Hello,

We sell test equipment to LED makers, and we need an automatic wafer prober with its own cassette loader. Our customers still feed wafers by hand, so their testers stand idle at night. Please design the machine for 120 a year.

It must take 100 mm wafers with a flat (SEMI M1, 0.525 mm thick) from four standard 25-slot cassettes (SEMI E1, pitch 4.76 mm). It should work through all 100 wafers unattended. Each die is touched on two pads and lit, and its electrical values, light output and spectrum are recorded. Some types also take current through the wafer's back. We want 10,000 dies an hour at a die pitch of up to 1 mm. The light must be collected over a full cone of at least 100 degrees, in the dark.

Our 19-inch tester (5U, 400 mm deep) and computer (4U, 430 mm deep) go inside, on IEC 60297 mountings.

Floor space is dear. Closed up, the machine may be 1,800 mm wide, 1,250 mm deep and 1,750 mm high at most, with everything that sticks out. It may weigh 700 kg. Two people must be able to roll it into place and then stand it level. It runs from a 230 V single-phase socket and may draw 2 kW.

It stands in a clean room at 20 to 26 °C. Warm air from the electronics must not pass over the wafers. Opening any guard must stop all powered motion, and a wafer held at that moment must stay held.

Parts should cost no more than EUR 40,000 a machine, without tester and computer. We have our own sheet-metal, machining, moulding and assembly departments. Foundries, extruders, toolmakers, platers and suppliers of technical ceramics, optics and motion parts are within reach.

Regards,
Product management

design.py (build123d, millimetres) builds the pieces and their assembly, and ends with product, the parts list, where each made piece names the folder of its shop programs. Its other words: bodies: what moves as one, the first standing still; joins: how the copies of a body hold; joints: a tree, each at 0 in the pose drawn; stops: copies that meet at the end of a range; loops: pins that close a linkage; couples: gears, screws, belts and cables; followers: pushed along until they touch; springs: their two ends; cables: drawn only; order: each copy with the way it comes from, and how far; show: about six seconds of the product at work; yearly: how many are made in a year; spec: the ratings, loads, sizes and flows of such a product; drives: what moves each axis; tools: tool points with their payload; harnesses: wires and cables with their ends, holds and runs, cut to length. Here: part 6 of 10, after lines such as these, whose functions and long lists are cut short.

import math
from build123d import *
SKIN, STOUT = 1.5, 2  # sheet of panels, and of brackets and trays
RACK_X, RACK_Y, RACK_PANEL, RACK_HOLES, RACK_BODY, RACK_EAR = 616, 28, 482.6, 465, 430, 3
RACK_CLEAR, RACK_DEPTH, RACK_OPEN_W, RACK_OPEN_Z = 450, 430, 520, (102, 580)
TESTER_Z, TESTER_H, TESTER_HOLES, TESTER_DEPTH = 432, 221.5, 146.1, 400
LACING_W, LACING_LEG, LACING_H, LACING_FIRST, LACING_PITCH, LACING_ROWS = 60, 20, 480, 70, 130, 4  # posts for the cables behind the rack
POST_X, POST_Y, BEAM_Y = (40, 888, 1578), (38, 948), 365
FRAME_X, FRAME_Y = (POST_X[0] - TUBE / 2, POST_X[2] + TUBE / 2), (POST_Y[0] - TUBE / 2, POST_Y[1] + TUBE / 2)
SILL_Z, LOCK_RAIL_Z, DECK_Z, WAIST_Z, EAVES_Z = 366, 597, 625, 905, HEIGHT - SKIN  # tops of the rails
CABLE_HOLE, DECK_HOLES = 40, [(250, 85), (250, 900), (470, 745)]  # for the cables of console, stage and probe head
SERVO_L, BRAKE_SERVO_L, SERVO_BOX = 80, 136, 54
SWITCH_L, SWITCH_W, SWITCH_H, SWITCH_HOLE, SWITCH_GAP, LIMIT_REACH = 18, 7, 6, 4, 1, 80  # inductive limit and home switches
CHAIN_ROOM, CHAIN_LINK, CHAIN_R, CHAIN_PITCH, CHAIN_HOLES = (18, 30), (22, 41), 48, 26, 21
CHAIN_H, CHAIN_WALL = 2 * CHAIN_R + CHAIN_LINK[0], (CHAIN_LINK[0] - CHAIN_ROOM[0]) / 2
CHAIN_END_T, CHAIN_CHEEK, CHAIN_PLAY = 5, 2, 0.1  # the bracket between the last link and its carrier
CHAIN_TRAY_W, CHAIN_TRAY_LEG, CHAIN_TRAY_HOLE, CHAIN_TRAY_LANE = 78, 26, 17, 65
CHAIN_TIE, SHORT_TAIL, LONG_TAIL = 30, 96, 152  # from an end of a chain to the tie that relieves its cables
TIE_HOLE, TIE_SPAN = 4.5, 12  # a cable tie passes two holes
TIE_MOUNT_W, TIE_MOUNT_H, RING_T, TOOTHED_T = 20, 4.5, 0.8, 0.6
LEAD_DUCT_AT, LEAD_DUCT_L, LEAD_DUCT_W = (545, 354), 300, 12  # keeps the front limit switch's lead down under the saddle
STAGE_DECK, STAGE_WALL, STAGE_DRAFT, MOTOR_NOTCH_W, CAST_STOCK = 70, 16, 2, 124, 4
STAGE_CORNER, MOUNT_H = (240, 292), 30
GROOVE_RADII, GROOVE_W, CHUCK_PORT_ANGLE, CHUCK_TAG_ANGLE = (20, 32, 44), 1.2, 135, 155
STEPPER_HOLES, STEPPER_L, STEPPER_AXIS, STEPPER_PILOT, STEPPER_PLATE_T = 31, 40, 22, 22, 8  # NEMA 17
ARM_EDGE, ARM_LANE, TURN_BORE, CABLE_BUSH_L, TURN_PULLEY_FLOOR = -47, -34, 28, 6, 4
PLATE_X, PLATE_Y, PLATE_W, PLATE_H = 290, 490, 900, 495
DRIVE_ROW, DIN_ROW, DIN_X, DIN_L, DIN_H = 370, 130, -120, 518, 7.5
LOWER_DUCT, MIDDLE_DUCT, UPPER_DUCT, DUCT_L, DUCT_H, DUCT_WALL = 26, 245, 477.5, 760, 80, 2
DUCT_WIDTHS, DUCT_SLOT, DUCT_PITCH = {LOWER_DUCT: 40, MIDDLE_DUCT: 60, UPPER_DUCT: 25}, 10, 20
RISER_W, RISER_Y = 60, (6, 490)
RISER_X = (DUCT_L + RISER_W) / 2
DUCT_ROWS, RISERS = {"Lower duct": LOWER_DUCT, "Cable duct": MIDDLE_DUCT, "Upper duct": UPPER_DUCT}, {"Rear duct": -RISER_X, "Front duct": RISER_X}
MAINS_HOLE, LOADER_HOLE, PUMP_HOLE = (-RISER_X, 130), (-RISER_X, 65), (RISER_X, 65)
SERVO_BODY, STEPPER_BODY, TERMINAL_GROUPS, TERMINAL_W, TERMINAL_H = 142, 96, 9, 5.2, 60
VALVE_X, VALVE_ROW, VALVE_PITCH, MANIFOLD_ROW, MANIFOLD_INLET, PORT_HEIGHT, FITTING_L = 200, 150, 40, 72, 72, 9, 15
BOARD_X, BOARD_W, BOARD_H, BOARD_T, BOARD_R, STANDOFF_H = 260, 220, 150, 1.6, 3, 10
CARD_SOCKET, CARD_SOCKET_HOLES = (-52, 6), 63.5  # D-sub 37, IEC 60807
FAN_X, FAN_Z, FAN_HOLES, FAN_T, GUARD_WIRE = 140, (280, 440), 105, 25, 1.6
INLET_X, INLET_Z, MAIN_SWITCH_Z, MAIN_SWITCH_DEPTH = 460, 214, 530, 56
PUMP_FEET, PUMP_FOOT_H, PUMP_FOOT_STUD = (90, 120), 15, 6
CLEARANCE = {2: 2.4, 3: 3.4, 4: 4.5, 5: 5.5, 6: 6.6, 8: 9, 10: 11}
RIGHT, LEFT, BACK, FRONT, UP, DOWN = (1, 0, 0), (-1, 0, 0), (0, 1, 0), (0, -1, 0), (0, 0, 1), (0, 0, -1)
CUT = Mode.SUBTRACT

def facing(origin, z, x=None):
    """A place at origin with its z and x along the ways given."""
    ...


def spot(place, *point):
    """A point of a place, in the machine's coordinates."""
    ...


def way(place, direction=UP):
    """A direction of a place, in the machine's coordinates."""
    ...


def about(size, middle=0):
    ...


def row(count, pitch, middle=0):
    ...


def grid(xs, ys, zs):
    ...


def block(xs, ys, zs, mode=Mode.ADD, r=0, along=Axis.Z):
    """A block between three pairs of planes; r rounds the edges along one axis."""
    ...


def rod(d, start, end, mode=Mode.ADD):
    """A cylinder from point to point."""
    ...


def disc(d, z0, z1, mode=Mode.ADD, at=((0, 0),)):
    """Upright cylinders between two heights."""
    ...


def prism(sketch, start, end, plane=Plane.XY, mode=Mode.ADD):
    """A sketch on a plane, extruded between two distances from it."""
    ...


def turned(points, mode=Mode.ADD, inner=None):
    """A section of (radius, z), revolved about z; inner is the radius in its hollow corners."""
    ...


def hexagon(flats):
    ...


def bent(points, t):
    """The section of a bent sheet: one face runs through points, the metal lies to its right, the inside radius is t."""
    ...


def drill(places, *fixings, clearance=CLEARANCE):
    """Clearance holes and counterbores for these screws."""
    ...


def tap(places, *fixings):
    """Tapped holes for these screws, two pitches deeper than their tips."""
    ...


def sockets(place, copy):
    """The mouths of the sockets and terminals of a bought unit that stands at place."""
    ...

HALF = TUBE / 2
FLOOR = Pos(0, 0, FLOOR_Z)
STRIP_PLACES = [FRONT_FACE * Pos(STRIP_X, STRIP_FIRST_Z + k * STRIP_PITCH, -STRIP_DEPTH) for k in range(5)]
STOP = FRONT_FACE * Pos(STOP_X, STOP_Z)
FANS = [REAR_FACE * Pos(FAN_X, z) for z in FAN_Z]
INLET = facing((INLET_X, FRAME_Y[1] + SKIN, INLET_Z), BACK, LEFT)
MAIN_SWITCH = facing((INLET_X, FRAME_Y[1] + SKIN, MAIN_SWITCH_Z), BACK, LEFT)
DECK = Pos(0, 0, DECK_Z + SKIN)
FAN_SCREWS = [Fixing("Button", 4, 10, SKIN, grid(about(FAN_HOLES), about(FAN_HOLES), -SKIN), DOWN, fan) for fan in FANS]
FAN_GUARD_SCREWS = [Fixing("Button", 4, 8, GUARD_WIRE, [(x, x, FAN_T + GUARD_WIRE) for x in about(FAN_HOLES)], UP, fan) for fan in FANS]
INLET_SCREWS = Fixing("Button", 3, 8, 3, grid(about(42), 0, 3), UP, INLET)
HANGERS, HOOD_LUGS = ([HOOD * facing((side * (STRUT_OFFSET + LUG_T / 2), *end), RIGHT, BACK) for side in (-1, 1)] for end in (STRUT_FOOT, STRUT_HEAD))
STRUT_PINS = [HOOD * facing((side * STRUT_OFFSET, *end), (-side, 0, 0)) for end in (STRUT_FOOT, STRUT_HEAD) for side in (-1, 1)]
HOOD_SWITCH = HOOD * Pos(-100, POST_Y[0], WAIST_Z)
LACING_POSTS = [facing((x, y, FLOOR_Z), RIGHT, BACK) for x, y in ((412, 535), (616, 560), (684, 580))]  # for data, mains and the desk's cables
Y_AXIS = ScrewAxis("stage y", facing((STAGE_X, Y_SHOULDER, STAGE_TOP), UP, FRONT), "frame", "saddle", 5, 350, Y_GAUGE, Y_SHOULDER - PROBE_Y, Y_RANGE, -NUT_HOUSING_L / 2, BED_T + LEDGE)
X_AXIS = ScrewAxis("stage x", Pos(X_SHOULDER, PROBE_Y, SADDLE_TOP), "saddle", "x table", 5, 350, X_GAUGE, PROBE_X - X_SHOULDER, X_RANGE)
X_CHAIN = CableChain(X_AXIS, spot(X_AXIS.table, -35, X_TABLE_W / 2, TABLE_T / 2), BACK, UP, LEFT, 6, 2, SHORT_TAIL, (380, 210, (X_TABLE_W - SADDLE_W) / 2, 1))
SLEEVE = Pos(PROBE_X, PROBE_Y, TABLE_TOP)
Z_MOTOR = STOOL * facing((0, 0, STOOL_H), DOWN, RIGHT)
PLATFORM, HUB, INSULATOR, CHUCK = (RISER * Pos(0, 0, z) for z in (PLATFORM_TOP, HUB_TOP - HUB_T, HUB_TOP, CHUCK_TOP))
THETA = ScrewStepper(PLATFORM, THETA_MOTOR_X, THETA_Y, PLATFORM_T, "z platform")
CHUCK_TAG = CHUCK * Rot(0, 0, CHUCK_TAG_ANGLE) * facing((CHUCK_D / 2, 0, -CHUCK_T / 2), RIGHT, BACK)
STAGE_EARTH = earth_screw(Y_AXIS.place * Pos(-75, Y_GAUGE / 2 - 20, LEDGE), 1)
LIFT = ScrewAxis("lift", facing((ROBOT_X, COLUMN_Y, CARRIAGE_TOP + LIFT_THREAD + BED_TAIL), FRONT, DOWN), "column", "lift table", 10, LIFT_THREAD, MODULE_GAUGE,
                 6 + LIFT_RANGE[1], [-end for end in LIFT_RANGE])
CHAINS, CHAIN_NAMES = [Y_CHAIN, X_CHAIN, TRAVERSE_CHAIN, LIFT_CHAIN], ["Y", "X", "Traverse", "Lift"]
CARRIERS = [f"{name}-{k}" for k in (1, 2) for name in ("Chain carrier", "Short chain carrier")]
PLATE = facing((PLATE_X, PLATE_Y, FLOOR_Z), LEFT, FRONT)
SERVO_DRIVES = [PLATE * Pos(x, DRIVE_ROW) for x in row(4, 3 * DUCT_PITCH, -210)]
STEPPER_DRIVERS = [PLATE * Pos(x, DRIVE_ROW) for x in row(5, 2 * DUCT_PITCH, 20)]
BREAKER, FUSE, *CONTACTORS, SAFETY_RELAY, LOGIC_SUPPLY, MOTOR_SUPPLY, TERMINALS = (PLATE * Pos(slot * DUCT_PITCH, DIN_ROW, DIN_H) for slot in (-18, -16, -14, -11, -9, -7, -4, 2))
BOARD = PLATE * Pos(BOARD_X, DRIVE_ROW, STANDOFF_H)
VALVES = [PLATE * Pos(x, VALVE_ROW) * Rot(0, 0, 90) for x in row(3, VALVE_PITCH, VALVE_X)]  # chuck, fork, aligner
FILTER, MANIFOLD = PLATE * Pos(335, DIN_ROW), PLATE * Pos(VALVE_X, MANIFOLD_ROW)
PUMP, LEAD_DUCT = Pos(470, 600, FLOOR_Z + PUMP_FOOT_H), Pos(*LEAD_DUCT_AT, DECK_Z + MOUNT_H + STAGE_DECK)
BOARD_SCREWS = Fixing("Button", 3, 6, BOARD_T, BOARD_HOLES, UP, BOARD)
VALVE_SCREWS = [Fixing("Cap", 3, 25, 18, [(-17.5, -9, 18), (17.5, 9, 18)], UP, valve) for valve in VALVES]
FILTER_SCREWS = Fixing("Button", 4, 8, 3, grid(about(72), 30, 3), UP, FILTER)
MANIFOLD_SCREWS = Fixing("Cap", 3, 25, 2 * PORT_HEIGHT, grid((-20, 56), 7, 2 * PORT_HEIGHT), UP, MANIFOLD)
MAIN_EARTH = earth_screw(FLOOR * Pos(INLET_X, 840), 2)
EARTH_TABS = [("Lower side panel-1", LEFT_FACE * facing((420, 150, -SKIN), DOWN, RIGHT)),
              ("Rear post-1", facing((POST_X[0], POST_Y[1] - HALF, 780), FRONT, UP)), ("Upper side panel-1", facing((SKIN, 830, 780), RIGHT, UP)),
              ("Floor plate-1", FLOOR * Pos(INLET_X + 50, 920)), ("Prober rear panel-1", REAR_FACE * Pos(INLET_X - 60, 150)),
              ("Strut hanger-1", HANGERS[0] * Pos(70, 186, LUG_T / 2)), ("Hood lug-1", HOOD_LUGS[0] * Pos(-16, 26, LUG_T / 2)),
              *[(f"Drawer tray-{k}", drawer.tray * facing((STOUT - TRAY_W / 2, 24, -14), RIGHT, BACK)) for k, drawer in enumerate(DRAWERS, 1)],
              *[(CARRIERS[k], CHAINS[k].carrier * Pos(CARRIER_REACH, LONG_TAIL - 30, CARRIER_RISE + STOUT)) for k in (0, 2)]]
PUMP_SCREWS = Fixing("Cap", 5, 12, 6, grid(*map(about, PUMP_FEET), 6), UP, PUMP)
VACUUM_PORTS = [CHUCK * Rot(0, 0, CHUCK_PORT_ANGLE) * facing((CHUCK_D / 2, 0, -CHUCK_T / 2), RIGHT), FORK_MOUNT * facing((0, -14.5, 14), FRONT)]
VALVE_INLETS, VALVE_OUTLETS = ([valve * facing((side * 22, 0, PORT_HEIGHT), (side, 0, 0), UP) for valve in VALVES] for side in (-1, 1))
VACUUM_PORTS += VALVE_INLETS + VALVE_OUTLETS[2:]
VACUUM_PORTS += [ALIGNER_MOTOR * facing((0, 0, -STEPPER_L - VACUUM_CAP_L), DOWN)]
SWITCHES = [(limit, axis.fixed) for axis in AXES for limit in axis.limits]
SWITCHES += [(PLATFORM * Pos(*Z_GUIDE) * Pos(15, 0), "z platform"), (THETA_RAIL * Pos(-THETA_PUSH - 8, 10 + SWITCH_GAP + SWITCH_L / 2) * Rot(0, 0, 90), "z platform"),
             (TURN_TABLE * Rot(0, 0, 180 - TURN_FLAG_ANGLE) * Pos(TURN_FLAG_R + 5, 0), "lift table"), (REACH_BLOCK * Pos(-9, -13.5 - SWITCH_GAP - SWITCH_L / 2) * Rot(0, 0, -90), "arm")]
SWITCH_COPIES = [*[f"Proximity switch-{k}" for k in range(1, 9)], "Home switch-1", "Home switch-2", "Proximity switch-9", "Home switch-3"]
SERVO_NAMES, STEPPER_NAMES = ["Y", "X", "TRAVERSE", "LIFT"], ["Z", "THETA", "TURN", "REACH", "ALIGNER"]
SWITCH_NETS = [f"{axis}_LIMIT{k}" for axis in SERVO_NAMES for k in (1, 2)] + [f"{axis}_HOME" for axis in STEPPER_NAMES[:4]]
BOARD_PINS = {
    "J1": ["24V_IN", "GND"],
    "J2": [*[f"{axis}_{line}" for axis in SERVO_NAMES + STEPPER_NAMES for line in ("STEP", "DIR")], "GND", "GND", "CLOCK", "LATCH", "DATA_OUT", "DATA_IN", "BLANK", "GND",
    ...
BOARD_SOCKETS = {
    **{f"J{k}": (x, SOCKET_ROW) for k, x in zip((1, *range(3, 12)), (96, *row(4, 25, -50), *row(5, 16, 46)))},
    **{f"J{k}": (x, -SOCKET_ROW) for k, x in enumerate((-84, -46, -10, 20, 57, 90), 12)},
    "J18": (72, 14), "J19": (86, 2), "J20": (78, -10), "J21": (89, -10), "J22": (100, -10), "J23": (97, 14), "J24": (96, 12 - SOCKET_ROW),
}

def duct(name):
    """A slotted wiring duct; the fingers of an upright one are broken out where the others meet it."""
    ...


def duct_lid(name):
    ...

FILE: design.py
def make_cable_duct():
    with BuildPart() as piece:
        duct("Cable duct")
    return piece.part


def make_upper_duct():
    with BuildPart() as piece:
        duct("Upper duct")
    return piece.part


def make_rear_duct():
    with BuildPart() as piece:
        duct("Rear duct")
    return piece.part


def make_front_duct():
    with BuildPart() as piece:
        duct("Front duct")
    return piece.part


def make_lower_lid():
    with BuildPart() as piece:
        duct_lid("Lower duct")
    return piece.part


def make_middle_lid():
    with BuildPart() as piece:
        duct_lid("Cable duct")
    return piece.part


def make_upper_lid():
    with BuildPart() as piece:
        duct_lid("Upper duct")
    return piece.part


def make_upright_lid():
    with BuildPart() as piece:
        duct_lid("Rear duct")
    return piece.part


def make_tie_mount():
    with BuildPart() as piece:
        block(about(TIE_MOUNT_W), about(TIE_MOUNT_W), (0, 1.5), r=2)
        block(about(12), about(7), (1.5, TIE_MOUNT_H))
        block(about(6), about(7), (1.5, TIE_MOUNT_H - 1.2), CUT)
    return piece.part


def make_lead_duct():
    """The lead is pressed in between its lips."""
    with BuildPart() as piece:
        block(about(LEAD_DUCT_W), about(LEAD_DUCT_L), (0, LEAD_DUCT_W), r=1, along=Axis.Y)
        block(about(LEAD_DUCT_W - 2), about(LEAD_DUCT_L), (1, LEAD_DUCT_W - 1), CUT)
        block(about(2), about(LEAD_DUCT_L), (1, LEAD_DUCT_W), CUT)
    return piece.part


def make_cable_bush():
    """Grips the arm's cables on the axis, so that the loop below takes the twist."""
    with BuildPart() as piece:
        turned([(4.3, 0), (TURN_BORE / 2 + 0.2, 0), (TURN_BORE / 2 + 0.2, CABLE_BUSH_L), (6, CABLE_BUSH_L), (4.3, CABLE_BUSH_L - 1.5)])
    return piece.part


def make_toothed_washer():
    """DIN 6797 A for M5, pressed flat."""
    with BuildPart() as piece:
        disc(10, -TOOTHED_T, 0)
        disc(5.3, -TOOTHED_T, 0, CUT)
        with PolarLocations(5, 8):
            block(about(2.6), about(1.4), (-TOOTHED_T, 0), CUT)
    return piece.part


def make_earth_tab():
    """A 6.3 blade, IEC 61210."""
    with BuildPart() as piece:
        prism(bent([(10, 0), (0, 0), (0, 12)], RING_T), *about(6.3), Plane.XZ)
    return piece.part


def make_main_switch():
    with BuildPart() as piece:
        block(about(64), about(64), (0, 4), r=5)
        turned([(0, -16), (11, -16), (11, 4), (27, 4), (26, 16), (0, 16)])
        block(about(12), about(52), (16, 32), r=4)
        rod(8, (-6, 14, 23), (6, 14, 23), CUT)  # for a padlock
    return piece.part


def make_main_switch_contacts():
    with BuildPart() as piece:
        block(about(48), about(56), (-MAIN_SWITCH_DEPTH, 0), r=3)
        disc(22, -16, 0, CUT)
        sockets(MAIN_SWITCH * Pos(0, 0, -SKIN), "Main switch contacts-1")
    return piece.part


def make_standoff():
    with BuildPart() as piece:
        prism(hexagon(5.5), 0, STANDOFF_H)
        disc(3, -5, 0)
        disc(3, STANDOFF_H - 6, STANDOFF_H, CUT)
    return piece.part


def make_interface_board():
    """Between the motion card and the drives, sensors, valves and console."""
    with BuildPart() as piece:
        block(about(BOARD_W), about(BOARD_H), (0, BOARD_T), r=BOARD_R)
        drill(BOARD, BOARD_SCREWS)
        disc(3.2, 0, BOARD_T, CUT, grid(about(CARD_SOCKET_HOLES, CARD_SOCKET[0]), CARD_SOCKET[1], 0))
    return piece.part


def make_vacuum_valve():
    with BuildPart() as piece:
        block(about(44), about(27), (0, 18), r=1)
        block(about(22), about(22), (18, 52), r=3)
        for side in (-1, 1):
            rod(5, (side * 22, 0, 9), (side * 16, 0, 9), CUT)
        drill(VALVES[0], VALVE_SCREWS[0])
    return piece.part


def make_hose_fitting():
    with BuildPart() as piece:
        turned([(1.25, -4), (2.5, -4), (2.5, 0), (4, 0), (4, 15), (2, 15), (2, 3), (1.25, 3)])
    return piece.part


def make_vacuum_filter():
    with BuildPart() as piece:
        block(about(84), about(24, 30), (0, 3), r=3)
        block(about(40), about(30, 30), (3, 43), r=4, along=Axis.Y)
        rod(34, (0, 15, 23), (0, -50, 23))
        rod(12, (-30, 30, 23), (30, 30, 23))
        for side in (-1, 1):
            rod(6, (side * 30, 30, 23), (side * 16, 30, 23), CUT)
        drill(FILTER, FILTER_SCREWS)
    return piece.part


def make_vacuum_manifold():
    with BuildPart() as piece:
        outlets = row(3, VALVE_PITCH)
        block((outlets[0] - 10, MANIFOLD_INLET + 10), about(24), (0, 2 * PORT_HEIGHT), r=3)
        rod(5, (outlets[0] - 3, -4, PORT_HEIGHT), (MANIFOLD_INLET + 4, -4, PORT_HEIGHT), CUT)
        for x, d in (*[(x, 4) for x in outlets], (MANIFOLD_INLET, 6)):
            rod(d, (x, -4, PORT_HEIGHT), (x, 12, PORT_HEIGHT), CUT)
        drill(MANIFOLD, MANIFOLD_SCREWS)
    return piece.part


def make_twin_fitting():
    """Its second port leads to a vacuum switch."""
    with BuildPart() as piece:
        disc(5, -4, 0)
        block((-4.5, 14.5), about(9), (0, FITTING_L), r=4)
        disc(2.5, -4, 4, CUT)
        disc(4, 3, FITTING_L, CUT, [(0, 0), (10, 0)])
        rod(2.5, (0, 0, 5), (10, 0, 5), CUT)
    return piece.part


def make_vacuum_pump():
    with BuildPart() as piece:
        block(about(106), about(136), (0, 6), r=6)
        block(about(60), about(100), (6, 30))
        rod(80, (0, -50, 56), (0, 50, 56))
        block(about(64), (-50, 10), (56, 125), r=8)
        disc(8, 125, 140, at=grid(about(30), -20, 0))
        drill(PUMP, PUMP_SCREWS)
    return piece.part


def make_pump_mount():
    """Keeps the pump's shaking out of the floor plate."""
    with BuildPart() as piece:
        disc(15, 0, PUMP_FOOT_H)
        disc(5, -PUMP_FOOT_STUD, 0)
        disc(5, PUMP_FOOT_H - 7, PUMP_FOOT_H, CUT)
    return piece.part


def make_fan():
    with BuildPart() as piece:
        block(about(120), about(120), (0, FAN_T), r=6)
        disc(115, 0, FAN_T, CUT)
        disc(42, 0, 23)
        with PolarLocations(0, 2):
            block(about(117), about(5), (0, 3))
        with PolarLocations(0, 7), Locations(Pos(0, 0, 13) * Rot(35, 0, 0)):
            block((17, 54), about(24), about(1.2))
        tap(FANS[0], FAN_SCREWS[0], FAN_GUARD_SCREWS[0])
    return piece.part


def make_fan_guard():
    with BuildPart() as piece:
        with BuildSketch():
            for radius in range(56, 10, -7):
                Circle(radius)
                Circle(radius - GUARD_WIRE, mode=CUT)
            with PolarLocations(0, 2, 45, 180):
                Rectangle(FAN_HOLES * math.sqrt(2), 2 * GUARD_WIRE)
            with GridLocations(FAN_HOLES, FAN_HOLES, 2, 2):
                Circle(4.5)
                Circle(CLEARANCE[4] / 2, mode=CUT)
        extrude(amount=GUARD_WIRE)
    return piece.part


def make_mains_inlet():
    with BuildPart() as piece:
        block(about(53), about(30), (0, 3), r=5)
        block(about(32.5), about(24.5), (-22, 0), r=3)
        block(about(29), about(21), (-17, 3), CUT, 3)
        with Locations((-6.5, -4), (6.5, -4), (0, 4)):
            block(about(5), about(2), (-30, -2))
        drill(INLET, INLET_SCREWS)
    return piece.part


# ---------------------------------------------------------------- wiring: ends, holds and harnesses
HARNESSES, MOUTHS, TIES, TIE_MOUNTS = [], [], [], []
WORLD = Location()
# Cables and hoses with their diameters; cores are coloured after DIN 47100
SERVO_CABLE, ENCODER_CABLE, BRAKE_CABLE = ("4x0.75 screened robot cable 600 V", 6.9), ("6x0.14 screened robot cable", 5), ("2x0.34 robot cable", 3.8)
STEPPER_CABLE, SENSOR_CABLE, CHUCK_CABLE = ("4x0.2 robot cable", 4.4), ("3x0.14 robot cable", 2.8), ("2x0.14 double screened low-noise robot cable", 3.2)
FEED_CABLE, MAINS_CORD, MONITOR_CORD, SWITCH_CABLE = ("2x1.5 cable", 6.9), ("3x1 cable", 6.3), ("2x1 cable", 5.8), ("4x0.25 cable", 4.4)
BUTTON_CABLE, CARD_CABLE = ("4x0.14 screened cable", 4), ("37x0.08 screened cable", 8)
EARTH_CABLE, EARTH_STRAP, CHAIN_STRAP, DRAWER_STRAP = "2.5 mm2", "2.5 mm2 flex", "1.5 mm2 flex", "0.75 mm2 flex"
USB_CABLE, VIDEO_CABLE, NETWORK_CABLE, COAX, FIBRE = ("USB cable", 4), ("HDMI cable", 5), ("Cat6", 5.5), ("coax RG174", 2.8), ("fibre", 3)
NEEDLE_COAX = ("coax RG178", 1.8)
HOSE, PUMP_HOSE = ("PU hose 4x2.5", 4), ("PU hose 6x4", 6)
COLOURS = ["white", "brown", "green", "yellow", "grey", "pink", "violet", "black", "orange"]
NET_COLOURS = {"PE": "green-yellow", "GND": "blue", **dict.fromkeys(("L_IN", "L_MAIN", "L", "L_FUSED", "L_LINK", "L_DRIVES"), "brown"),
               **dict.fromkeys(("N_IN", "N_MAIN", "N", "N_LINK", "N_DRIVES"), "blue"), **dict.fromkeys(("24V_IN", "+24V", "24V_MOTOR"), "red")}
MAINS, FUSED_MAINS, DRIVE_MAINS, LOGIC_DC, MOTOR_DC = ["L", "N", "PE"], ["L_FUSED", "N", "PE"], ["L_DRIVES", "N_DRIVES", "PE"], BOARD_PINS["J1"], BOARD_PINS["J21"][:2]
# Width, height (0 if round) and depth of each socket's mouth
MOUTH_SIZES = {"pluggable 5.08 3": (16, 15.5, 8), "pluggable 5.08 4": (21, 15.5, 8), "pluggable 3.81 2": (9, 11.5, 6), "pluggable 3.81 4": (16.5, 11.5, 6),
               "Micro-Fit 2x3": (10.5, 7.5, 6), "Micro-Fit 2x4": (13.5, 7.5, 6), "JST XH 4": (13, 6, 5), "M12 power 4": (15.5, 0, 9), "M12 8": (15.5, 0, 9), "M8 3": (11.5, 0, 7),
               "C13": (25.5, 17.5, 17), "C7": (19, 11, 16), "D-sub 9": (18, 9, 6), "D-sub 15": (26, 9, 6), "D-sub 37": (56, 9, 6), "USB-A": (13, 6, 12), "USB-B": (9, 8, 9),
               "HDMI": (15, 5.5, 9), "RJ45": (12, 11, 13), "BNC": (10, 0, 8), "push-pull": (9.5, 0, 10)}
# How far each kind of plug stands out of its socket
PLUG_LENGTHS = {"pluggable": 10, "Micro-Fit": 8, "JST": 3, "M12 power": 46, "M12 8": 40, "M8": 30, "push-pull": 34, "C13": 44, "C7": 30, "D-sub": 34, "HDMI": 30, "USB": 24,
                "ferrule": 5, "ring": 11}
LAY_RADIUS, HEADER_TOP = 25, 20


class Station:
    """An end or a hold of a harness. From an end in the cabinet, lead goes to slot, the place (x, y, depth) on the plate where it is in its duct."""

    def __init__(self, kind, name, **words):
        self.kind, self.name, self.words, self.lead = kind, name, words, []
        if "at" in words:  # where the free length starts
            self.start = self.ahead(sum(length for plug, length in PLUG_LENGTHS.items() if words.get("by", "").startswith(plug)))

    def shifted(self, x=0, y=0, z=0):
        return spot(Pos(*self.words["at"]), x, y, z)

    def ahead(self, distance):
        return self.shifted(*[distance * v for v in self.words.get("out") or self.words["along"]])


def end(name, copy, by, place, point, out, across=None, **words):
    mouth = place * facing(point, out, across)
    if by in MOUTH_SIZES:
        MOUTHS.append((copy, mouth, MOUTH_SIZES[by]))
    return Station("ends", name, on=copy, by=by, at=spot(mouth), out=way(mouth), **{"row": way(mouth, RIGHT), **words})


def hose_end(name, copy, port, offset=0):
    return end(name, copy, "fitting", port, (offset, 0, FITTING_L), UP)


def sensor_end(k):
    return end(SWITCH_NETS[k - 1].lower(), SWITCH_COPIES[k - 1], "lead", SWITCHES[k - 1][0], (SWITCH_L / 2, 0, SWITCH_H / 2), RIGHT, BACK)


def stepper_end(name, copy, place, side):
    """The plug at the back of a stepper, on the side that looks the given way in the machine."""
    return end(name, copy, "JST PH 4", Pos(*spot(place, 0, 0, 7 - STEPPER_L)), Vector(side) * 21.15, side, Vector(side).cross(Vector(way(place))))


def servo_ends(axis, copy, out, *points):
    return [end(f"{axis.name} {part}", copy, by, axis.motor, point, out)
            for (part, by), point in zip((("power", "M12 power 4"), ("encoder", "M12 8"), ("brake", "M8 3")), points)]


def earth_end(name, screw, out):
    return end(name, screw.names[0], f"ring M{screw.d}", Pos(*spot(screw.faces[0], 0, 0, -screw.grip)), (0, 0, 0), out, row=screw.out)


def tab_end(k):
    return end(f"earth tab {k}", f"Earth tab-{k}", "spade 6.3", EARTH_TABS[k - 1][1], (RING_T / 2, 0, 12), UP, BACK)


def rack_end(name, copy, by, x, z, across=RIGHT):
    return end(name, copy, by, WORLD, (x, RACK_Y + (TESTER_DEPTH if copy == "Tester-1" else RACK_DEPTH), z), BACK, across)


def on_plate(*point):
    return spot(PLATE, *point)


def device_end(name, copy, by, place, y, z, x=0, **words):
    """A socket or terminal on top of a device in the cabinet or under it, in line with a slot of the next duct."""
    station = end(name, copy, by, place, (x, y, z), (0, math.copysign(1, y), 0), RIGHT, **words)
    x, height, depth = spot(PLATE.inverse() * place, 0, y, z)
    station.slot = x, min((row_y for row_y in DUCT_WIDTHS if (row_y - height) * y > 0), key=lambda row_y: abs(row_y - height)), depth
    return station


def clamps(name, copy, place, y, z, count, pitch=TERMINAL_W, x=0):
    """A row of screw terminals on a rail device."""
    MOUTHS.extend((copy, place * facing((at, y, z), (0, y, 0)), (3.5, 0, 8)) for at in row(count, pitch, x))
    return device_end(name, copy, "ferrule", place, y, z, x, pitch=pitch)


def terminals(group, side, tier, nets=MAINS):
    """Groups 0 and 2 are bridged for the mains, 1 lies behind the fuse, 3 and 4 carry the drives' mains, the others the motor supply; the third terminal of each is earth."""
    place = TERMINALS * Pos(row(TERMINAL_GROUPS, DUCT_PITCH)[group], 0)
    offset = {1: TERMINAL_W if nets == ["PE"] else -TERMINAL_W, 2: -TERMINAL_W / 2, 3: 0}[len(nets)]
    return clamps(f"X{group + 1}{'abcd'[side + 1 + tier]}", "Terminal strip-1", place, side * TERMINAL_H / 2, 12 + 15 * tier, len(nets), x=offset)


def board_end(ref, depth=35, duct=MIDDLE_DUCT, **words):
    """A socket of the interface board; its wires rise to depth and go into the nearest slot."""
    station = Station("ends", ref, board="Interface board-1", ref=ref, keyed="label", **words)
    x, y = BOARD_X + BOARD_SOCKETS[ref][0], DRIVE_ROW + BOARD_SOCKETS[ref][1]
    station.slot = DUCT_PITCH * round(x / DUCT_PITCH), duct, depth
    station.start, station.lead = on_plate(x, y, HEADER_TOP + PLUG_LENGTHS["JST"]), [on_plate(x, y, depth)]
    if abs(x - station.slot[0]) > 1:
        station.lead.append(on_plate(station.slot[0], duct + math.copysign(DUCT_WIDTHS[duct] / 2 + 4, y - duct), depth))
    return station


def servo_drive_ends(k):
    return [device_end(f"drive {k} {part}", f"Servo drive-{k}", by, SERVO_DRIVES[k - 1], -SERVO_BODY / 2, depth, keyed="label")
            for part, by, depth in (("motor", "pluggable 5.08 4", 40), ("encoder", "Micro-Fit 2x3", 58))]


def driver_end(k):
    return device_end(f"driver {k}", f"Stepper driver-{k}", "pluggable 3.81 4", STEPPER_DRIVERS[k - 1], -STEPPER_BODY / 2, 45, keyed="label")


def valve_end(k, port=0):
    copy = f"Twin fitting-{k}" if k < 3 else "Hose fitting-6"
    return device_end("valve", copy, "fitting", VALVES[k - 1] * Rot(0, 0, -90), 22 + FITTING_L, PORT_HEIGHT + 10 * port)


def hold(face, d, **words):
    """A bundle d across that lies on a face, along its x."""
    return Station("holds", "tie", at=spot(face, 0, 0, d / 2), along=way(face, RIGHT), **words)


def tie(copy, place, point, along, d, out=UP):
    """A cable tie through two holes of a copy."""
    TIES.append((copy, place * facing(point, out, along)))
    return hold(TIES[-1][1], d, tie=copy)


def mount(base, point, out, along, d):
    """A cable tie on a mount that is stuck to base."""
    TIE_MOUNTS.append((base, facing(point, out, along)))
    return hold(TIE_MOUNTS[-1][1] * Pos(0, 0, TIE_MOUNT_H), d, tie=f"Tie mount-{len(TIE_MOUNTS)}")


def floor_tie(x, y, along, d):
    return tie("Floor plate-1", FLOOR, (x, y, 0), along, d)


def deck_tie(x, y, along, d, out=UP):
    return tie("Deck sheet-1", DECK, (x, y, -SKIN * (out == DOWN)), along, d, out)


def post_tie(k, level, along, d, lane=0):
    """A cable tie on lacing post k; the lanes lie side by side, and the levels count from the floor."""
    face = LACING_POSTS[k - 1] * Pos(lane * TIE_SPAN, LACING_FIRST + level * LACING_PITCH)
    return hold(facing(face.position, way(face), along), d, tie=f"Lacing post-{k}")


def fork(point, along, **words):
    return Station("holds", "fork", at=list(point), along=list(along), **words)


def duct_of(route):
    """The duct that holds most of a route, if one does; short tails lie free."""
    points = [Vector(spot(PLATE.inverse(), *getattr(step, "start", step))) for step in route]
    steps = [a + (b - a).normalized() * k for a, b in zip(points, points[1:]) for k in range(2, int((b - a).length), 4)]
    boxes = {**{name: (about(DUCT_L), about(DUCT_WIDTHS[y], y)) for name, y in DUCT_ROWS.items()}, **{name: (about(RISER_W, x), RISER_Y) for name, x in RISERS.items()}}
    for name, box in boxes.items():
        if sum(all(low < v < high for v, (low, high) in zip(step, (*box, (0, DUCT_H)))) for step in steps) > max(0.53 * len(steps), 35 * (len(route) > 2)):
            return name + "-1"


def cut_length(route):
    """The length along stations and points, with the corners rounded."""
    points = [Vector(*getattr(step, "start", step)) for step in route]
    legs = [b - a for a, b in zip(points, points[1:]) if (b - a).length > 0.1]
    length = sum(leg.length for leg in legs)
    for a, b in zip(legs, legs[1:]):
        if (half := math.radians(a.get_angle(b)) / 2) > 0.01:
            length -= 2 * min(LAY_RADIUS * math.tan(half), a.length / 2, b.length / 2) * (1 - half / math.tan(half))
    return round(1.004 * length)


class Harness:
    """Wires, cables and hoses that are made up together. Unless after names another step, it is laid before the panels go on.
    Wires and thin cables are bent to shape by hand; hoses, robot cables and thick cords are springy, and cut to length."""

    def __init__(self, name, after=MAIN_EARTH.names[0], springy=False):
        self.springy = springy
        self.table, self.keys = {"name": name, "after": after, "ends": {}, "holds": {}, "runs": [], "wires": [], "cables": []}, {}
        HARNESSES.append(self)

    def key(self, station):
        if station not in self.keys:
            self.keys[station] = station.name if station.kind == "ends" else f"{station.name} {len(self.table['holds']) + 1}"
            self.table[station.kind][self.keys[station]] = station.words
        return self.keys[station]

    def loop(self, length, first, *route, **words):
        """A free length, led through points to the next station."""
        self.table["runs"].append({"via": [self.key(first), length, *map(list, route[:-1]), self.key(route[-1])], **words})
        return route[-1]

    def lay(self, *route, **words):
        """Leads the bundle through stations and points, and gives the last station."""
        marks = [k for k, step in enumerate(route) if isinstance(step, Station)]
        for run in (route[a:b + 1] for a, b in zip(marks, marks[1:])):
            how = {"dressed": True, "in": duct, **words} if (duct := duct_of(run)) else {"dressed": not self.springy, **words}
            self.loop(0 if how["dressed"] else cut_length(run), *run, **how)
        return route[-1]

    def gather(self, ends, side, lane, reach=50):
        """Joins ends of the cabinet at lane (y, depth) of their duct, toward its rear (side -1) or front, and gives the start of the further route."""
        routes = []
        for x in sorted({station.slot[0] for station in ends}, reverse=side < 0):
            routes += [[station, *station.lead, on_plate(x, *lane)] for station in ends if station.slot[0] == x]
            if len(routes) > 1:
                joint = fork(on_plate(x + side * reach, *lane), way(PLATE, (side, 0, 0)))
                for route in routes:
                    self.lay(*route, joint)
                routes = [[joint]]
        return routes[0]

    def climb(self, route, x, lane, top):
        """Leads a bundle on from its lane, up an upright duct at x to the height top, where its cover starts."""
        return self.lay(*route, on_plate(x, *lane), fork(on_plate(x, top, lane[1]), UP))

    def chain(self, k, d):
        """Lays the bundle in a drag chain, and gives the ties at its fixed and its moving end."""
        chain, copy = CHAINS[k], f"{CHAIN_NAMES[k]} chain-1"
        fixed = hold(chain.place * Pos(-CHAIN_TIE, 0, 2 * CHAIN_WALL), d, tie=copy)
        moving = tie(CARRIERS[k], chain.place, (chain.ahead * CHAIN_PITCH - chain.relief, 0, CHAIN_H + CHAIN_END_T), RIGHT, d, DOWN)
        length = (chain.links + 1) * CHAIN_PITCH + CHAIN_TIE + chain.relief + math.pi * (CHAIN_H - 2 * CHAIN_WALL - d) / 2
        return fixed, self.loop(round(length), fixed, moving, chain=True, **{"in": copy})

    def cable(self, kind, a, b, nets=(), amps=0, first=1):
        """A cable or hose; its cores go from a's pins, counted from first, to b's."""
        cores = [[net, str(first + k), str(k + 1), NET_COLOURS.get(net, COLOURS[k % len(COLOURS)]), amps * (net != "PE")] for k, net in enumerate(nets)]
        self.table["cables"].append({"kind": kind[0], "d": kind[1], "from": self.key(a), "to": self.key(b), **({"cores": cores} if nets else {"amps": amps})})

    def wires(self, size, a, b, nets, amps=0, pins=None, to=None):
        """Single wires between like pins, unless pins and to name those of a and b."""
        count = range(1, len(nets) + 1)
        for net, pin, other in zip(nets, pins or count, to or count):
            colour = NET_COLOURS.get(net, COLOURS[(pin - 1) % len(COLOURS)])
            self.table["wires"].append([net, f"{self.key(a)}.{pin}", f"{self.key(b)}.{other}", f"{size} {colour}", amps * (net != "PE")])

    def signals(self, socket, station, pins, to=None, amps=0.02):
        """Fine wires from these pins of a socket of the board."""
        self.wires("AWG26 flex", socket, station, [BOARD_PINS[socket.name][pin - 1] for pin in pins], amps, pins, to)

    def sensors(self, socket, *stations):
        for k, station in enumerate(stations):
            self.cable(SENSOR_CABLE, socket, station, BOARD_PINS[socket.name][3 * k:3 * k + 3], 0.02, 3 * k + 1)

    def servo(self, k, drive, motor, amps):
        axis = SERVO_NAMES[k - 1]
        self.cable(SERVO_CABLE, drive[0], motor[0], [f"{axis}_{phase}" for phase in "UVW"] + ["PE"], amps)
        self.cable(ENCODER_CABLE, drive[1], motor[1], [f"{axis}_ENCODER_{line}" for line in ("5V", "0V", "DATA_P", "DATA_N", "CLOCK_P", "CLOCK_N")], 0.1)

    def stepper(self, k, driver, motor):
        self.cable(STEPPER_CABLE, driver, motor, [f"{STEPPER_NAMES[k - 1]}_{coil}" for coil in ("A1", "A2", "B1", "B2")], 1.5)


# ---------------------------------------------------------------- wiring: the routes
def link(name, size, a, b, nets, amps, **words):
    """Wires between two devices of the cabinet that share a duct."""
    harness, (x0, y, z0), (x1, _, z1) = Harness(name), a.slot, b.slot
    lane = y + (DUCT_WIDTHS[y] - 22) / 8 * (len(HARNESSES) % 5)
    harness.lay(a, *a.lead, on_plate(x0, lane, z0), on_plate(x1, lane, z1), *b.lead[::-1], b, **words)
    harness.wires(size, a, b, nets, amps)


def relay_end(name, side, tier, count=4):
    return clamps(name, "Safety relay-1", SAFETY_RELAY, side * 50, 10 + 13 * tier, count, 5)


def contactor_end(k, name, side, tier):
    return clamps(f"{name} {k}", f"Contactor-{k}", CONTACTORS[k - 1], side * 29, 10 + 16 * tier, 2, 10)


def channels(name):
    return [f"{name}_{line}" for line in ("11", "12", "21", "22")]


def wire_cabinet():
    def supply(k, side, tier=0):
        return clamps("supply", f"Power supply-{k}", (LOGIC_SUPPLY, MOTOR_SUPPLY)[k - 1], side * 62.5, 40 + 18 * tier, 2 if side > 0 else 3)

    line, switched = MAINS[:2], DRIVE_MAINS[:2]
    link("Mains", "1.5 mm2", clamps("breaker", "Breaker-1", BREAKER, 42.5, 20, 2, 17.8), terminals(0, 1, 0, line), line, 6.5)
    link("Contactor feed", "1.5 mm2", terminals(2, -1, 0, line), contactor_end(1, "poles", -1, 2), line, 4)
    link("Switched mains", "1.5 mm2", contactor_end(2, "poles", -1, 2), terminals(3, -1, 0, switched), switched, 4)
    link("Logic supply mains", "1 mm2", terminals(2, -1, 1), supply(1, -1), MAINS, 0.6)
    link("Motor supply mains", "1 mm2", terminals(3, -1, 1), supply(2, -1), DRIVE_MAINS, 0.6)
    link("Board supply", "0.75 mm2", supply(1, 1, 1), board_end("J1", 70), LOGIC_DC, 1.5)
    link("Relay supply", "0.75 mm2", supply(1, 1), relay_end("relay", 1, 4, 2), LOGIC_DC, 0.3)
    link("Contactor link", "1.5 mm2", contactor_end(1, "poles", 1, 2), contactor_end(2, "poles", 1, 2), ["L_LINK", "N_LINK"], 4)
    link("Motor supply", "0.75 mm2", supply(2, 1), terminals(5, 1, 1, MOTOR_DC), MOTOR_DC, 4.5)
    link("Brake supply", "AWG22", terminals(8, 1, 1, MOTOR_DC), board_end("J21", 62), MOTOR_DC, 0.3)
    for k, (axis, place) in enumerate(zip(SERVO_NAMES, SERVO_DRIVES)):
        copy, ref = f"Servo drive-{k + 1}", f"J{k + 3}"
        mains = device_end("drive", copy, "pluggable 5.08 3", place, -SERVO_BODY / 2, 18, keyed="label")
        command = device_end("drive", copy, "Micro-Fit 2x4", place, SERVO_BODY / 2, 70 - 5 * k, keyed="label")
        link(f"{axis.title()} drive mains", "1 mm2", terminals(3 + k // 2, 1, k % 2), mains, DRIVE_MAINS, 2)
        link(f"{axis.title()} command", "AWG26", board_end(ref, 70 - 5 * k, UPPER_DUCT), command, BOARD_PINS[ref], 0.02, cover="twisted")
    for k, (axis, place) in enumerate(zip(STEPPER_NAMES, STEPPER_DRIVERS)):
        copy, ref = f"Stepper driver-{k + 1}", f"J{k + 7}"
        power = device_end("driver", copy, "pluggable 3.81 2", place, -STEPPER_BODY / 2, 20, keyed="label")
        command = device_end("driver", copy, "JST XH 4", place, STEPPER_BODY / 2, 50 - 4 * k, keyed="label")
        link(f"{axis.title()} driver supply", "0.75 mm2", terminals((5, 6, 7, 7, 6)[k], 1, k // 3, MOTOR_DC), power, MOTOR_DC, 0.8)
        link(f"{axis.title()} command", "AWG26", board_end(ref, 50 - 4 * k, UPPER_DUCT), command, BOARD_PINS[ref], 0.02, cover="twisted")

    link("Fuse feed", "1.5 mm2", terminals(0, 1, 1, ["L"]), clamps("fuse", "Branch fuse-1", FUSE, 40, 28, 1), ["L"], 0.45)
    link("Fused mains", "1 mm2", clamps("fuse", "Branch fuse-1", FUSE, -40, 28, 1), terminals(1, -1, 1, ["L_FUSED"]), ["L_FUSED"], 0.45)
    for k in (1, 2):  # each contactor has an output of the relay, which checks by the mirror contact that it has dropped
        link(f"Contactor {k} coil", "0.75 mm2", relay_end("relay", -1, k - 1, 2), contactor_end(k, "coil", -1, 0), [f"COIL{k}", "GND"], 0.1)
        link(f"Contactor {k} feedback", "AWG22", relay_end("relay", -1, k + 1, 2), contactor_end(k, "mirror", -1, 1), channels(f"MIRROR{k}")[2:], 0.02)
    valves, socket = Harness("Valves"), board_end("J19", 56)
    coils = [device_end(f"valve {k}", f"Vacuum valve-{k}", "lead", valve * Rot(0, 0, -90), 11, 44) for k, valve in enumerate(VALVES, 1)]
    lane = MIDDLE_DUCT + 12, 44
    valves.lay(*valves.gather(coils, 1, lane, 20), on_plate(socket.slot[0], *lane), *socket.lead[::-1], socket)
    for k, coil in enumerate(coils):
        valves.signals(socket, coil, (2 * k + 1, 2 * k + 2), amps=0.09)

    fans, socket, lane = Harness("Fans"), board_end("J23", 66), (MIDDLE_DUCT + 15, 68)
    split = fans.lay(*fans.gather([socket], -1, lane), fork(on_plate(-RISER_X - RISER_W / 2 - 5, *lane), BACK))
    for k, fan in enumerate(FANS):
        plug = end(f"fan {k + 1}", f"Fan-{k + 1}", "JST XH 2", fan, (60, 0, FAN_T / 2), RIGHT, BACK, keyed="label")
        fans.signals(socket, fans.loop(150, split, plug.shifted(50, 0, 20 - 60 * k), plug, cover="twisted"), (2 * k + 1, 2 * k + 2), amps=0.17)

    earth, lane = Harness("Panel earth"), (LOWER_DUCT - 6, 60)
    terminal, tab = terminals(8, -1, 1, ["PE"]), tab_end(1)
    last = earth.lay(*earth.gather([terminal], 1, lane), on_plate(RISER_X + 48, *lane), (180, 32, 104), (180, 50, 86), *[floor_tie(180, y, BACK, 3.6) for y in (91, 185)])
    earth.wires(EARTH_CABLE, terminal, earth.loop(330, last, (140, 230, 110), (70, 110, 150), tab), ["PE"])
    for name, k, length, bight, after in (("Side panel earth", 2, 240, (60, 860, 690), "@upper side panel"), ("Rear panel earth", 4, 200, (INLET_X, 880, 180), "@rear panel"),
                                          ("Hood earth", 6, 300, (210, 325, 1420), "@hood")):
        strap, frame = Harness(name, after), tab_end(k)
        strap.wires(EARTH_STRAP, frame, strap.loop(length, frame, bight, tab_end(k + 1)), ["PE"])


def wire_inlet():
    def blades(name, *places):
        pins = {str(k): spot(INLET, *at, -30) for k, at in enumerate(places, 1)}
        return end(name, "Mains inlet-1", "spade 4.8", INLET, (0, places[0][1], -30), DOWN, RIGHT, pins=pins)

    def poles(name, y):
        MOUTHS.extend(("Main switch contacts-1", MAIN_SWITCH * facing((x, y, -SKIN - MAIN_SWITCH_DEPTH), DOWN), (3.5, 0, 8)) for x in about(14))
        return end(name, "Main switch contacts-1", "ferrule", MAIN_SWITCH, (0, y, -SKIN - MAIN_SWITCH_DEPTH), DOWN, RIGHT, pitch=14)

    harness, inlet, switch = Harness("Main switch", "Main switch contacts-1", True), blades("inlet", (-6.5, -4), (6.5, -4)), poles("line side", -18)
    held = mount("Prober rear panel-1", (INLET_X + 70, FRAME_Y[1], (INLET_Z + MAIN_SWITCH_Z) / 2 - 20), FRONT, UP, 7)
    harness.lay(inlet, inlet.ahead(45), inlet.shifted(75, -45, 10), held.ahead(-45), held, held.ahead(40), switch.shifted(20, -45, -70), switch.ahead(45), switch)
    harness.cable(FEED_CABLE, inlet, switch, ["L_IN", "N_IN"], 6.5)
    harness, lane = Harness("Inlet"), (LOWER_DUCT - 8, 22)
    breaker, terminal = clamps("breaker", "Breaker-1", BREAKER, -42.5, 20, 2, 17.8), terminals(4, -1, 0, ["PE"])
    switch, inlet, stud = poles("load side", 18), blades("inlet", (0, 4)), earth_end("earth screw", MAIN_EARTH, LEFT)
    x, y = MAINS_HOLE[0] - 10, MAINS_HOLE[1]
    split = harness.lay(*harness.gather([terminal, breaker], -1, lane, 25), on_plate(x, *lane), on_plate(x, y, lane[1]), on_plate(x, y, -70), (360, 840, INLET_Z),
                        fork((385, 840, INLET_Z), RIGHT))
    harness.loop(190, split, (INLET_X - 20, 825, INLET_Z), (INLET_X, 880, INLET_Z + 10), inlet)
    harness.lay(split, split.ahead(25), stud.shifted(-50, 0, 8), stud)
    held = mount("Electrics plate-1", (PLATE_X + STOUT, 840, 400), RIGHT, UP, 7)
    harness.lay(split, split.ahead(35), split.shifted(35, 0, 75), held.ahead(-40), held, cover="sleeve")
    harness.loop(310, held, held.shifted(20, 0, 110), switch.shifted(-50, -90), switch, cover="conduit 8")
    harness.wires("1.5 mm2", switch, breaker, ["L_MAIN", "N_MAIN"], 6.5)
    harness.wires("1.5 mm2", inlet, stud, ["PE"])
    harness.wires(EARTH_CABLE, stud, terminal, ["PE"])


def to_front_deck(harness, ends, lane, dx, dy, d=0):
    """From the middle duct up the front one, through its grommet and out under the stage base; a bare cable, d across, is tied in the duct."""
    x, y, route = DECK_HOLES[0][0] + dx, DECK_HOLES[0][1] + dy, harness.gather(ends, 1, lane, 30)
    if d:
        top = mount("Front duct-1", on_plate(PLATE_Y - y, RISER_Y[1] - 50, DUCT_WALL), LEFT, UP, d)
        harness.lay(*route, on_plate(PLATE_Y - y, *lane), top.ahead(-40), top)
    else:
        top = harness.climb(route, PLATE_Y - y, lane, RISER_Y[1] - 10)
    return [top, (x, y, DECK_Z - 20), (x, y, DECK_Z + 20)]

def wire_safety():
    """Stop button and hood switch each open two channels, as the drawers' locks do. Nothing bridges them: needles are set with the drives dead."""
    harness, relay, lane = Harness("Stop button", "@upper front"), relay_end("relay", 1, 0), (MIDDLE_DUCT, 22)
    button = end("button", "Stop contacts-1", "ferrule", STOP, (0, -20, -32), FRONT, RIGHT, pitch=6)
    ties = [mount("Deck sheet-1", (x, 30, DECK_Z + SKIN), UP, RIGHT, 4.4) for x in (340, 500)]
    harness.lay(*to_front_deck(harness, [relay], lane, 3, -12, 4.4), (260, 30, 645), (300, 30, 634), *ties, button.shifted(z=-83), button)
    harness.cable(SWITCH_CABLE, relay, button, channels("STOP"), 0.02)

    harness, relay, lane = Harness("Hood switch"), relay_end("relay", 1, 2), (MIDDLE_DUCT, 42)
    switch = end("switch", "Hood switch-1", "lead", HOOD_SWITCH, (0, -7, 22), BACK)
    deck = mount("Deck sheet-1", (150, 40, DECK_Z + SKIN), UP, LEFT, 4.4)
    post = mount("Front post-1", (POST_X[0] + HALF, 42, 760), RIGHT, UP, 4.4)
    rail = mount("Prober rail-2", (140, POST_Y[0] + HALF, WAIST_Z - HALF), BACK, RIGHT, 4.4)
    harness.lay(*to_front_deck(harness, [relay], lane, -9, 9, 4.4), (225, 45, 645), deck.ahead(-25), deck, post.ahead(-110), post, post.ahead(25), post.shifted(0, 23, 80),
                rail.ahead(-73), rail, rail.ahead(56), switch.ahead(34), switch)
    harness.cable(SWITCH_CABLE, relay, switch, channels("HOOD"), 0.02)


def wire_vacuum():
    harness, lane = Harness("Pump hose", springy=True), (DIN_ROW + 30, 23)
    pump, inlet = end("pump", "Vacuum pump-1", "fitting", PUMP, (-15, -20, 140), UP), end("filter", "Vacuum filter-1", "fitting", FILTER, (30, 30, 23), RIGHT)
    harness.lay(pump, pump.ahead(40), (345, 570, 264 + PUMP_FOOT_H), (336, 495, 95), *[floor_tie(336, y, FRONT, 6) for y in row(3, -145, 310)], (336, 80, 95),
                on_plate(*PUMP_HOLE, -46), on_plate(*PUMP_HOLE, lane[1]), on_plate(RISER_X, *lane), inlet)
    harness.cable(PUMP_HOSE, pump, inlet)

    harness, outlet = Harness("Filter hose", springy=True), end("filter", "Vacuum filter-1", "fitting", FILTER, (-30, 30, 23), LEFT)
    ports = [end("manifold", "Vacuum manifold-1", "fitting", MANIFOLD, (x, 12, PORT_HEIGHT), BACK) for x in (MANIFOLD_INLET, *row(3, VALVE_PITCH))]
    harness.cable(PUMP_HOSE, outlet, harness.lay(outlet, outlet.ahead(33), ports[0].ahead(10), ports[0]))
    for k, name in enumerate(("Chuck", "Fork", "Aligner"), 1):
        harness = Harness(f"{name} valve hose", springy=True)
        harness.cable(HOSE, ports[k], harness.lay(ports[k], hose_end("valve", f"Hose fitting-{k + 2}", VALVE_INLETS[k - 1])))
    for k, name in enumerate(("Chuck", "Fork"), 1):
        harness, valve, lane = Harness(f"{name} switch hose", "@lower front", springy=True), valve_end(k, 1), (MIDDLE_DUCT - 6 * k, PORT_HEIGHT + 10)
        switch, x, y = end("switch", f"Vacuum switch-{k}", "fitting", STRIP_PLACES[k + 2], (0, 0, -33), DOWN), RISER_X + 26 - 22 * k, 280 + 80 * k
        held = mount("Front duct-1", on_plate(x, MIDDLE_DUCT + 45, DUCT_WALL), LEFT, UP, 4)
        harness.lay(*harness.gather([valve], 1, lane), on_plate(x, lane[0], 9), held, on_plate(x, y, lane[1]), on_plate(RISER_X + 50, y, lane[1]),
                    on_plate(RISER_X + 50, y, 105), switch.shifted(63, 30), switch.ahead(30), switch)
        harness.cable(HOSE, valve, switch)


def carrier_earth(harness, held, k):
    """Leads an earth wire from a chain's moving tie round to the tab on its carrier."""
    tab = tab_end(k)
    return harness.lay(held, held.ahead(-28), (*held.ahead(-28)[:2], tab.ahead(38)[2]), tab.ahead(38), tab, dressed=True)


def wire_stage():
    harness, lane = Harness("Stage", STAGE_EARTH.names[0], springy=True), (MIDDLE_DUCT - 14, 56)
    socket, valve, terminal = board_end("J12", 45, fitted_in_place=True), valve_end(1), terminals(2, 1, 1, ["PE"])
    drives, drivers, sensors = [servo_drive_ends(k) for k in (1, 2)], [driver_end(k) for k in (1, 2)], [sensor_end(k) for k in (1, 2, 3, 4, 9, 10)]
    y_motor = servo_ends(Y_AXIS, "Servo case-1", DOWN, *grid(39, about(18), -SERVO_L))
    x_motor = servo_ends(X_AXIS, "Servo case-2", RIGHT, *grid(48, about(18), 20 - SERVO_L))
    z_motor, theta_motor = stepper_end("z motor", "Stepper case-1", Z_MOTOR, RIGHT), stepper_end("theta motor", "Screw stepper case-1", THETA.motor, BACK)
    tester, tag = rack_end("tester", "Tester-1", "push-pull", 545, 520), end("chuck tag", "Chuck tag-1", "solder", CHUCK_TAG, (12, 0, 0.5), RIGHT, UP, pitch=1)
    port, earth = hose_end("chuck", "Hose fitting-1", VACUUM_PORTS[0]), earth_end("earth screw", STAGE_EARTH, BACK)

    # Over the deck and the base
    (x, y), top = DECK_HOLES[1], DECK_Z + MOUNT_H + STAGE_DECK
    trunk = harness.gather([socket, valve, terminal, *drivers, *drives[0], *drives[1]], -1, lane)
    riser = harness.lay(*trunk, on_plate(-RISER_X, *lane), (x, y, 460), fork((x, y, 540), UP))
    first = harness.lay(riser, (x, y, 705), (320, y, 705), (390, y, 644), mount("Deck sheet-1", spot(DECK, 440, y, 0), UP, RIGHT, 19), cover="ties")
    second = harness.lay(first, (540, y, 640), mount("Deck sheet-1", spot(DECK, 540, 840, 0), UP, FRONT, 16), cover="ties")
    for plug in y_motor:
        harness.lay(first, first.ahead(50), (490, 820, 690), plug.ahead(100), plug)
    base = harness.lay(second, second.ahead(35), (555, 720, top + 13), mount("Stage base-1", (555, 670, top), UP, FRONT, 16), cover="ties")
    under, x, y = deck_tie(545, 530, BACK, 3, DOWN), DECK_HOLES[2][0] + 12, DECK_HOLES[2][1]
    before_hole = deck_tie(x + 12, y - 90, BACK, 3, DOWN)
    harness.lay(tester, tester.ahead(70), under.shifted(0, -30, -14), under, under.ahead(30), before_hole.ahead(-30), before_hole)
    harness.lay(before_hole, before_hole.ahead(20), (x, y, 595), (x, y, top + 13), base.ahead(-60), base)
    harness.lay(base, base.ahead(35), earth.ahead(50), earth, dressed=True)
    inner = mount("Stage base-1", (458, 608, top), UP, FRONT, 2.8)
    harness.lay(base, base.ahead(35), inner.ahead(-27), inner, inner.ahead(38), sensors[0].ahead(21), sensors[0])
    entry, leave = (mount("Stage base-1", spot(LEAD_DUCT, 0, y), UP, FRONT, 2.8) for y in about(-LEAD_DUCT_L - 72))
    harness.loop(0, harness.lay(base, base.ahead(40), entry), leave, dressed=True, **{"in": "Lead duct-1"})
    harness.lay(leave, leave.ahead(46), sensors[1].ahead(29), sensors[1])

    # Through both chains
    y_fixed, y_moving = harness.chain(0, 15)
    x_fixed, x_moving = harness.chain(1, 11)
    approach = [mount("Stage base-1", (y_fixed.start[0], y, top), UP, FRONT, 15) for y in (550, 450)]
    harness.lay(base, base.ahead(25), approach[0].ahead(-25), *approach, y_fixed, cover="ties")
    tray = tie("X chain tray-1", X_CHAIN.place, (-140, 0, 0), RIGHT, 15)
    harness.lay(y_moving, y_moving.ahead(-50), y_moving.shifted(-75, 50, -35), tray.ahead(-45), tray, x_fixed, cover="ties")
    harness.lay(y_moving, y_moving.ahead(-22), y_moving.shifted(0, 22, -34), sensors[3].ahead(28), sensors[3])
    side = [tie("X chain tray-1", X_CHAIN.tray, (CHAIN_TRAY_LANE, y, 0), BACK, 10) for y in (5, 150)]
    harness.lay(tray, tray.ahead(30), side[0].ahead(-50), *side)
    for plug in x_motor:
        harness.lay(side[1], plug.ahead(119), plug)
    harness.lay(side[1], side[1].ahead(92), sensors[2].ahead(36), sensors[2])

    # X table, Z platform and chuck
    harness.lay(x_moving, x_moving.ahead(-28), z_motor.ahead(68), z_motor)
    table = mount("X table-1", spot(SLEEVE, 72, 36, 0), UP, FRONT, 9.5)
    harness.lay(x_moving, x_moving.ahead(-30), x_moving.shifted(30, -50, -12), table.ahead(-22), table)
    right, rear, left, front, across = (tie("Z platform-1", PLATFORM, (x, y, 0), along, d) for x, y, along, d in (
        (72, 26, BACK, 9.5), (30, 62, LEFT, 9.5), (-68, 30, FRONT, 7), (-68, -20, FRONT, 7), (20, -62, RIGHT, 2.8)))
    harness.loop(190, table, spot(SLEEVE, 72, -30, 60), right)
    harness.lay(right, right.ahead(36), rear, left.ahead(-32), left, front)
    harness.loop(260, rear, spot(CHUCK, -40, 115, -30), spot(CHUCK, -100, 115, -10), port)
    rim = INSULATOR * Rot(0, 0, CHUCK_TAG_ANGLE)
    held = harness.loop(150, rear, spot(INSULATOR, -20, 105, -10), mount("Chuck insulator-1", spot(rim, 60, 0, 5), DOWN, way(rim, BACK), 3))
    harness.lay(held, held.ahead(45), tag.ahead(38), tag)
    harness.lay(front, front.ahead(10), theta_motor.ahead(18), theta_motor)
    harness.lay(front, across.ahead(-88), across, across.ahead(38), sensors[4].ahead(14), sensors[4])
    harness.lay(front, front.ahead(38), sensors[5].ahead(17), sensors[5])

    for k, motor in enumerate((y_motor, x_motor), 1):
        harness.servo(k, drives[k - 1], motor, 1.6)
    for k, motor in enumerate((z_motor, theta_motor), 1):
        harness.stepper(k, drivers[k - 1], motor)
    harness.sensors(socket, *sensors)
    harness.cable(HOSE, valve, port)
    harness.cable(CHUCK_CABLE, tester, tag, ["CHUCK", "CHUCK"], 0.8)  # force and sense; the tester drives the inner screen as a guard, the outer one is earthed
    harness.wires(EARTH_CABLE, terminal, earth, ["PE"])
    harness.wires(CHAIN_STRAP, earth, carrier_earth(harness, y_moving, 12), ["PE"])
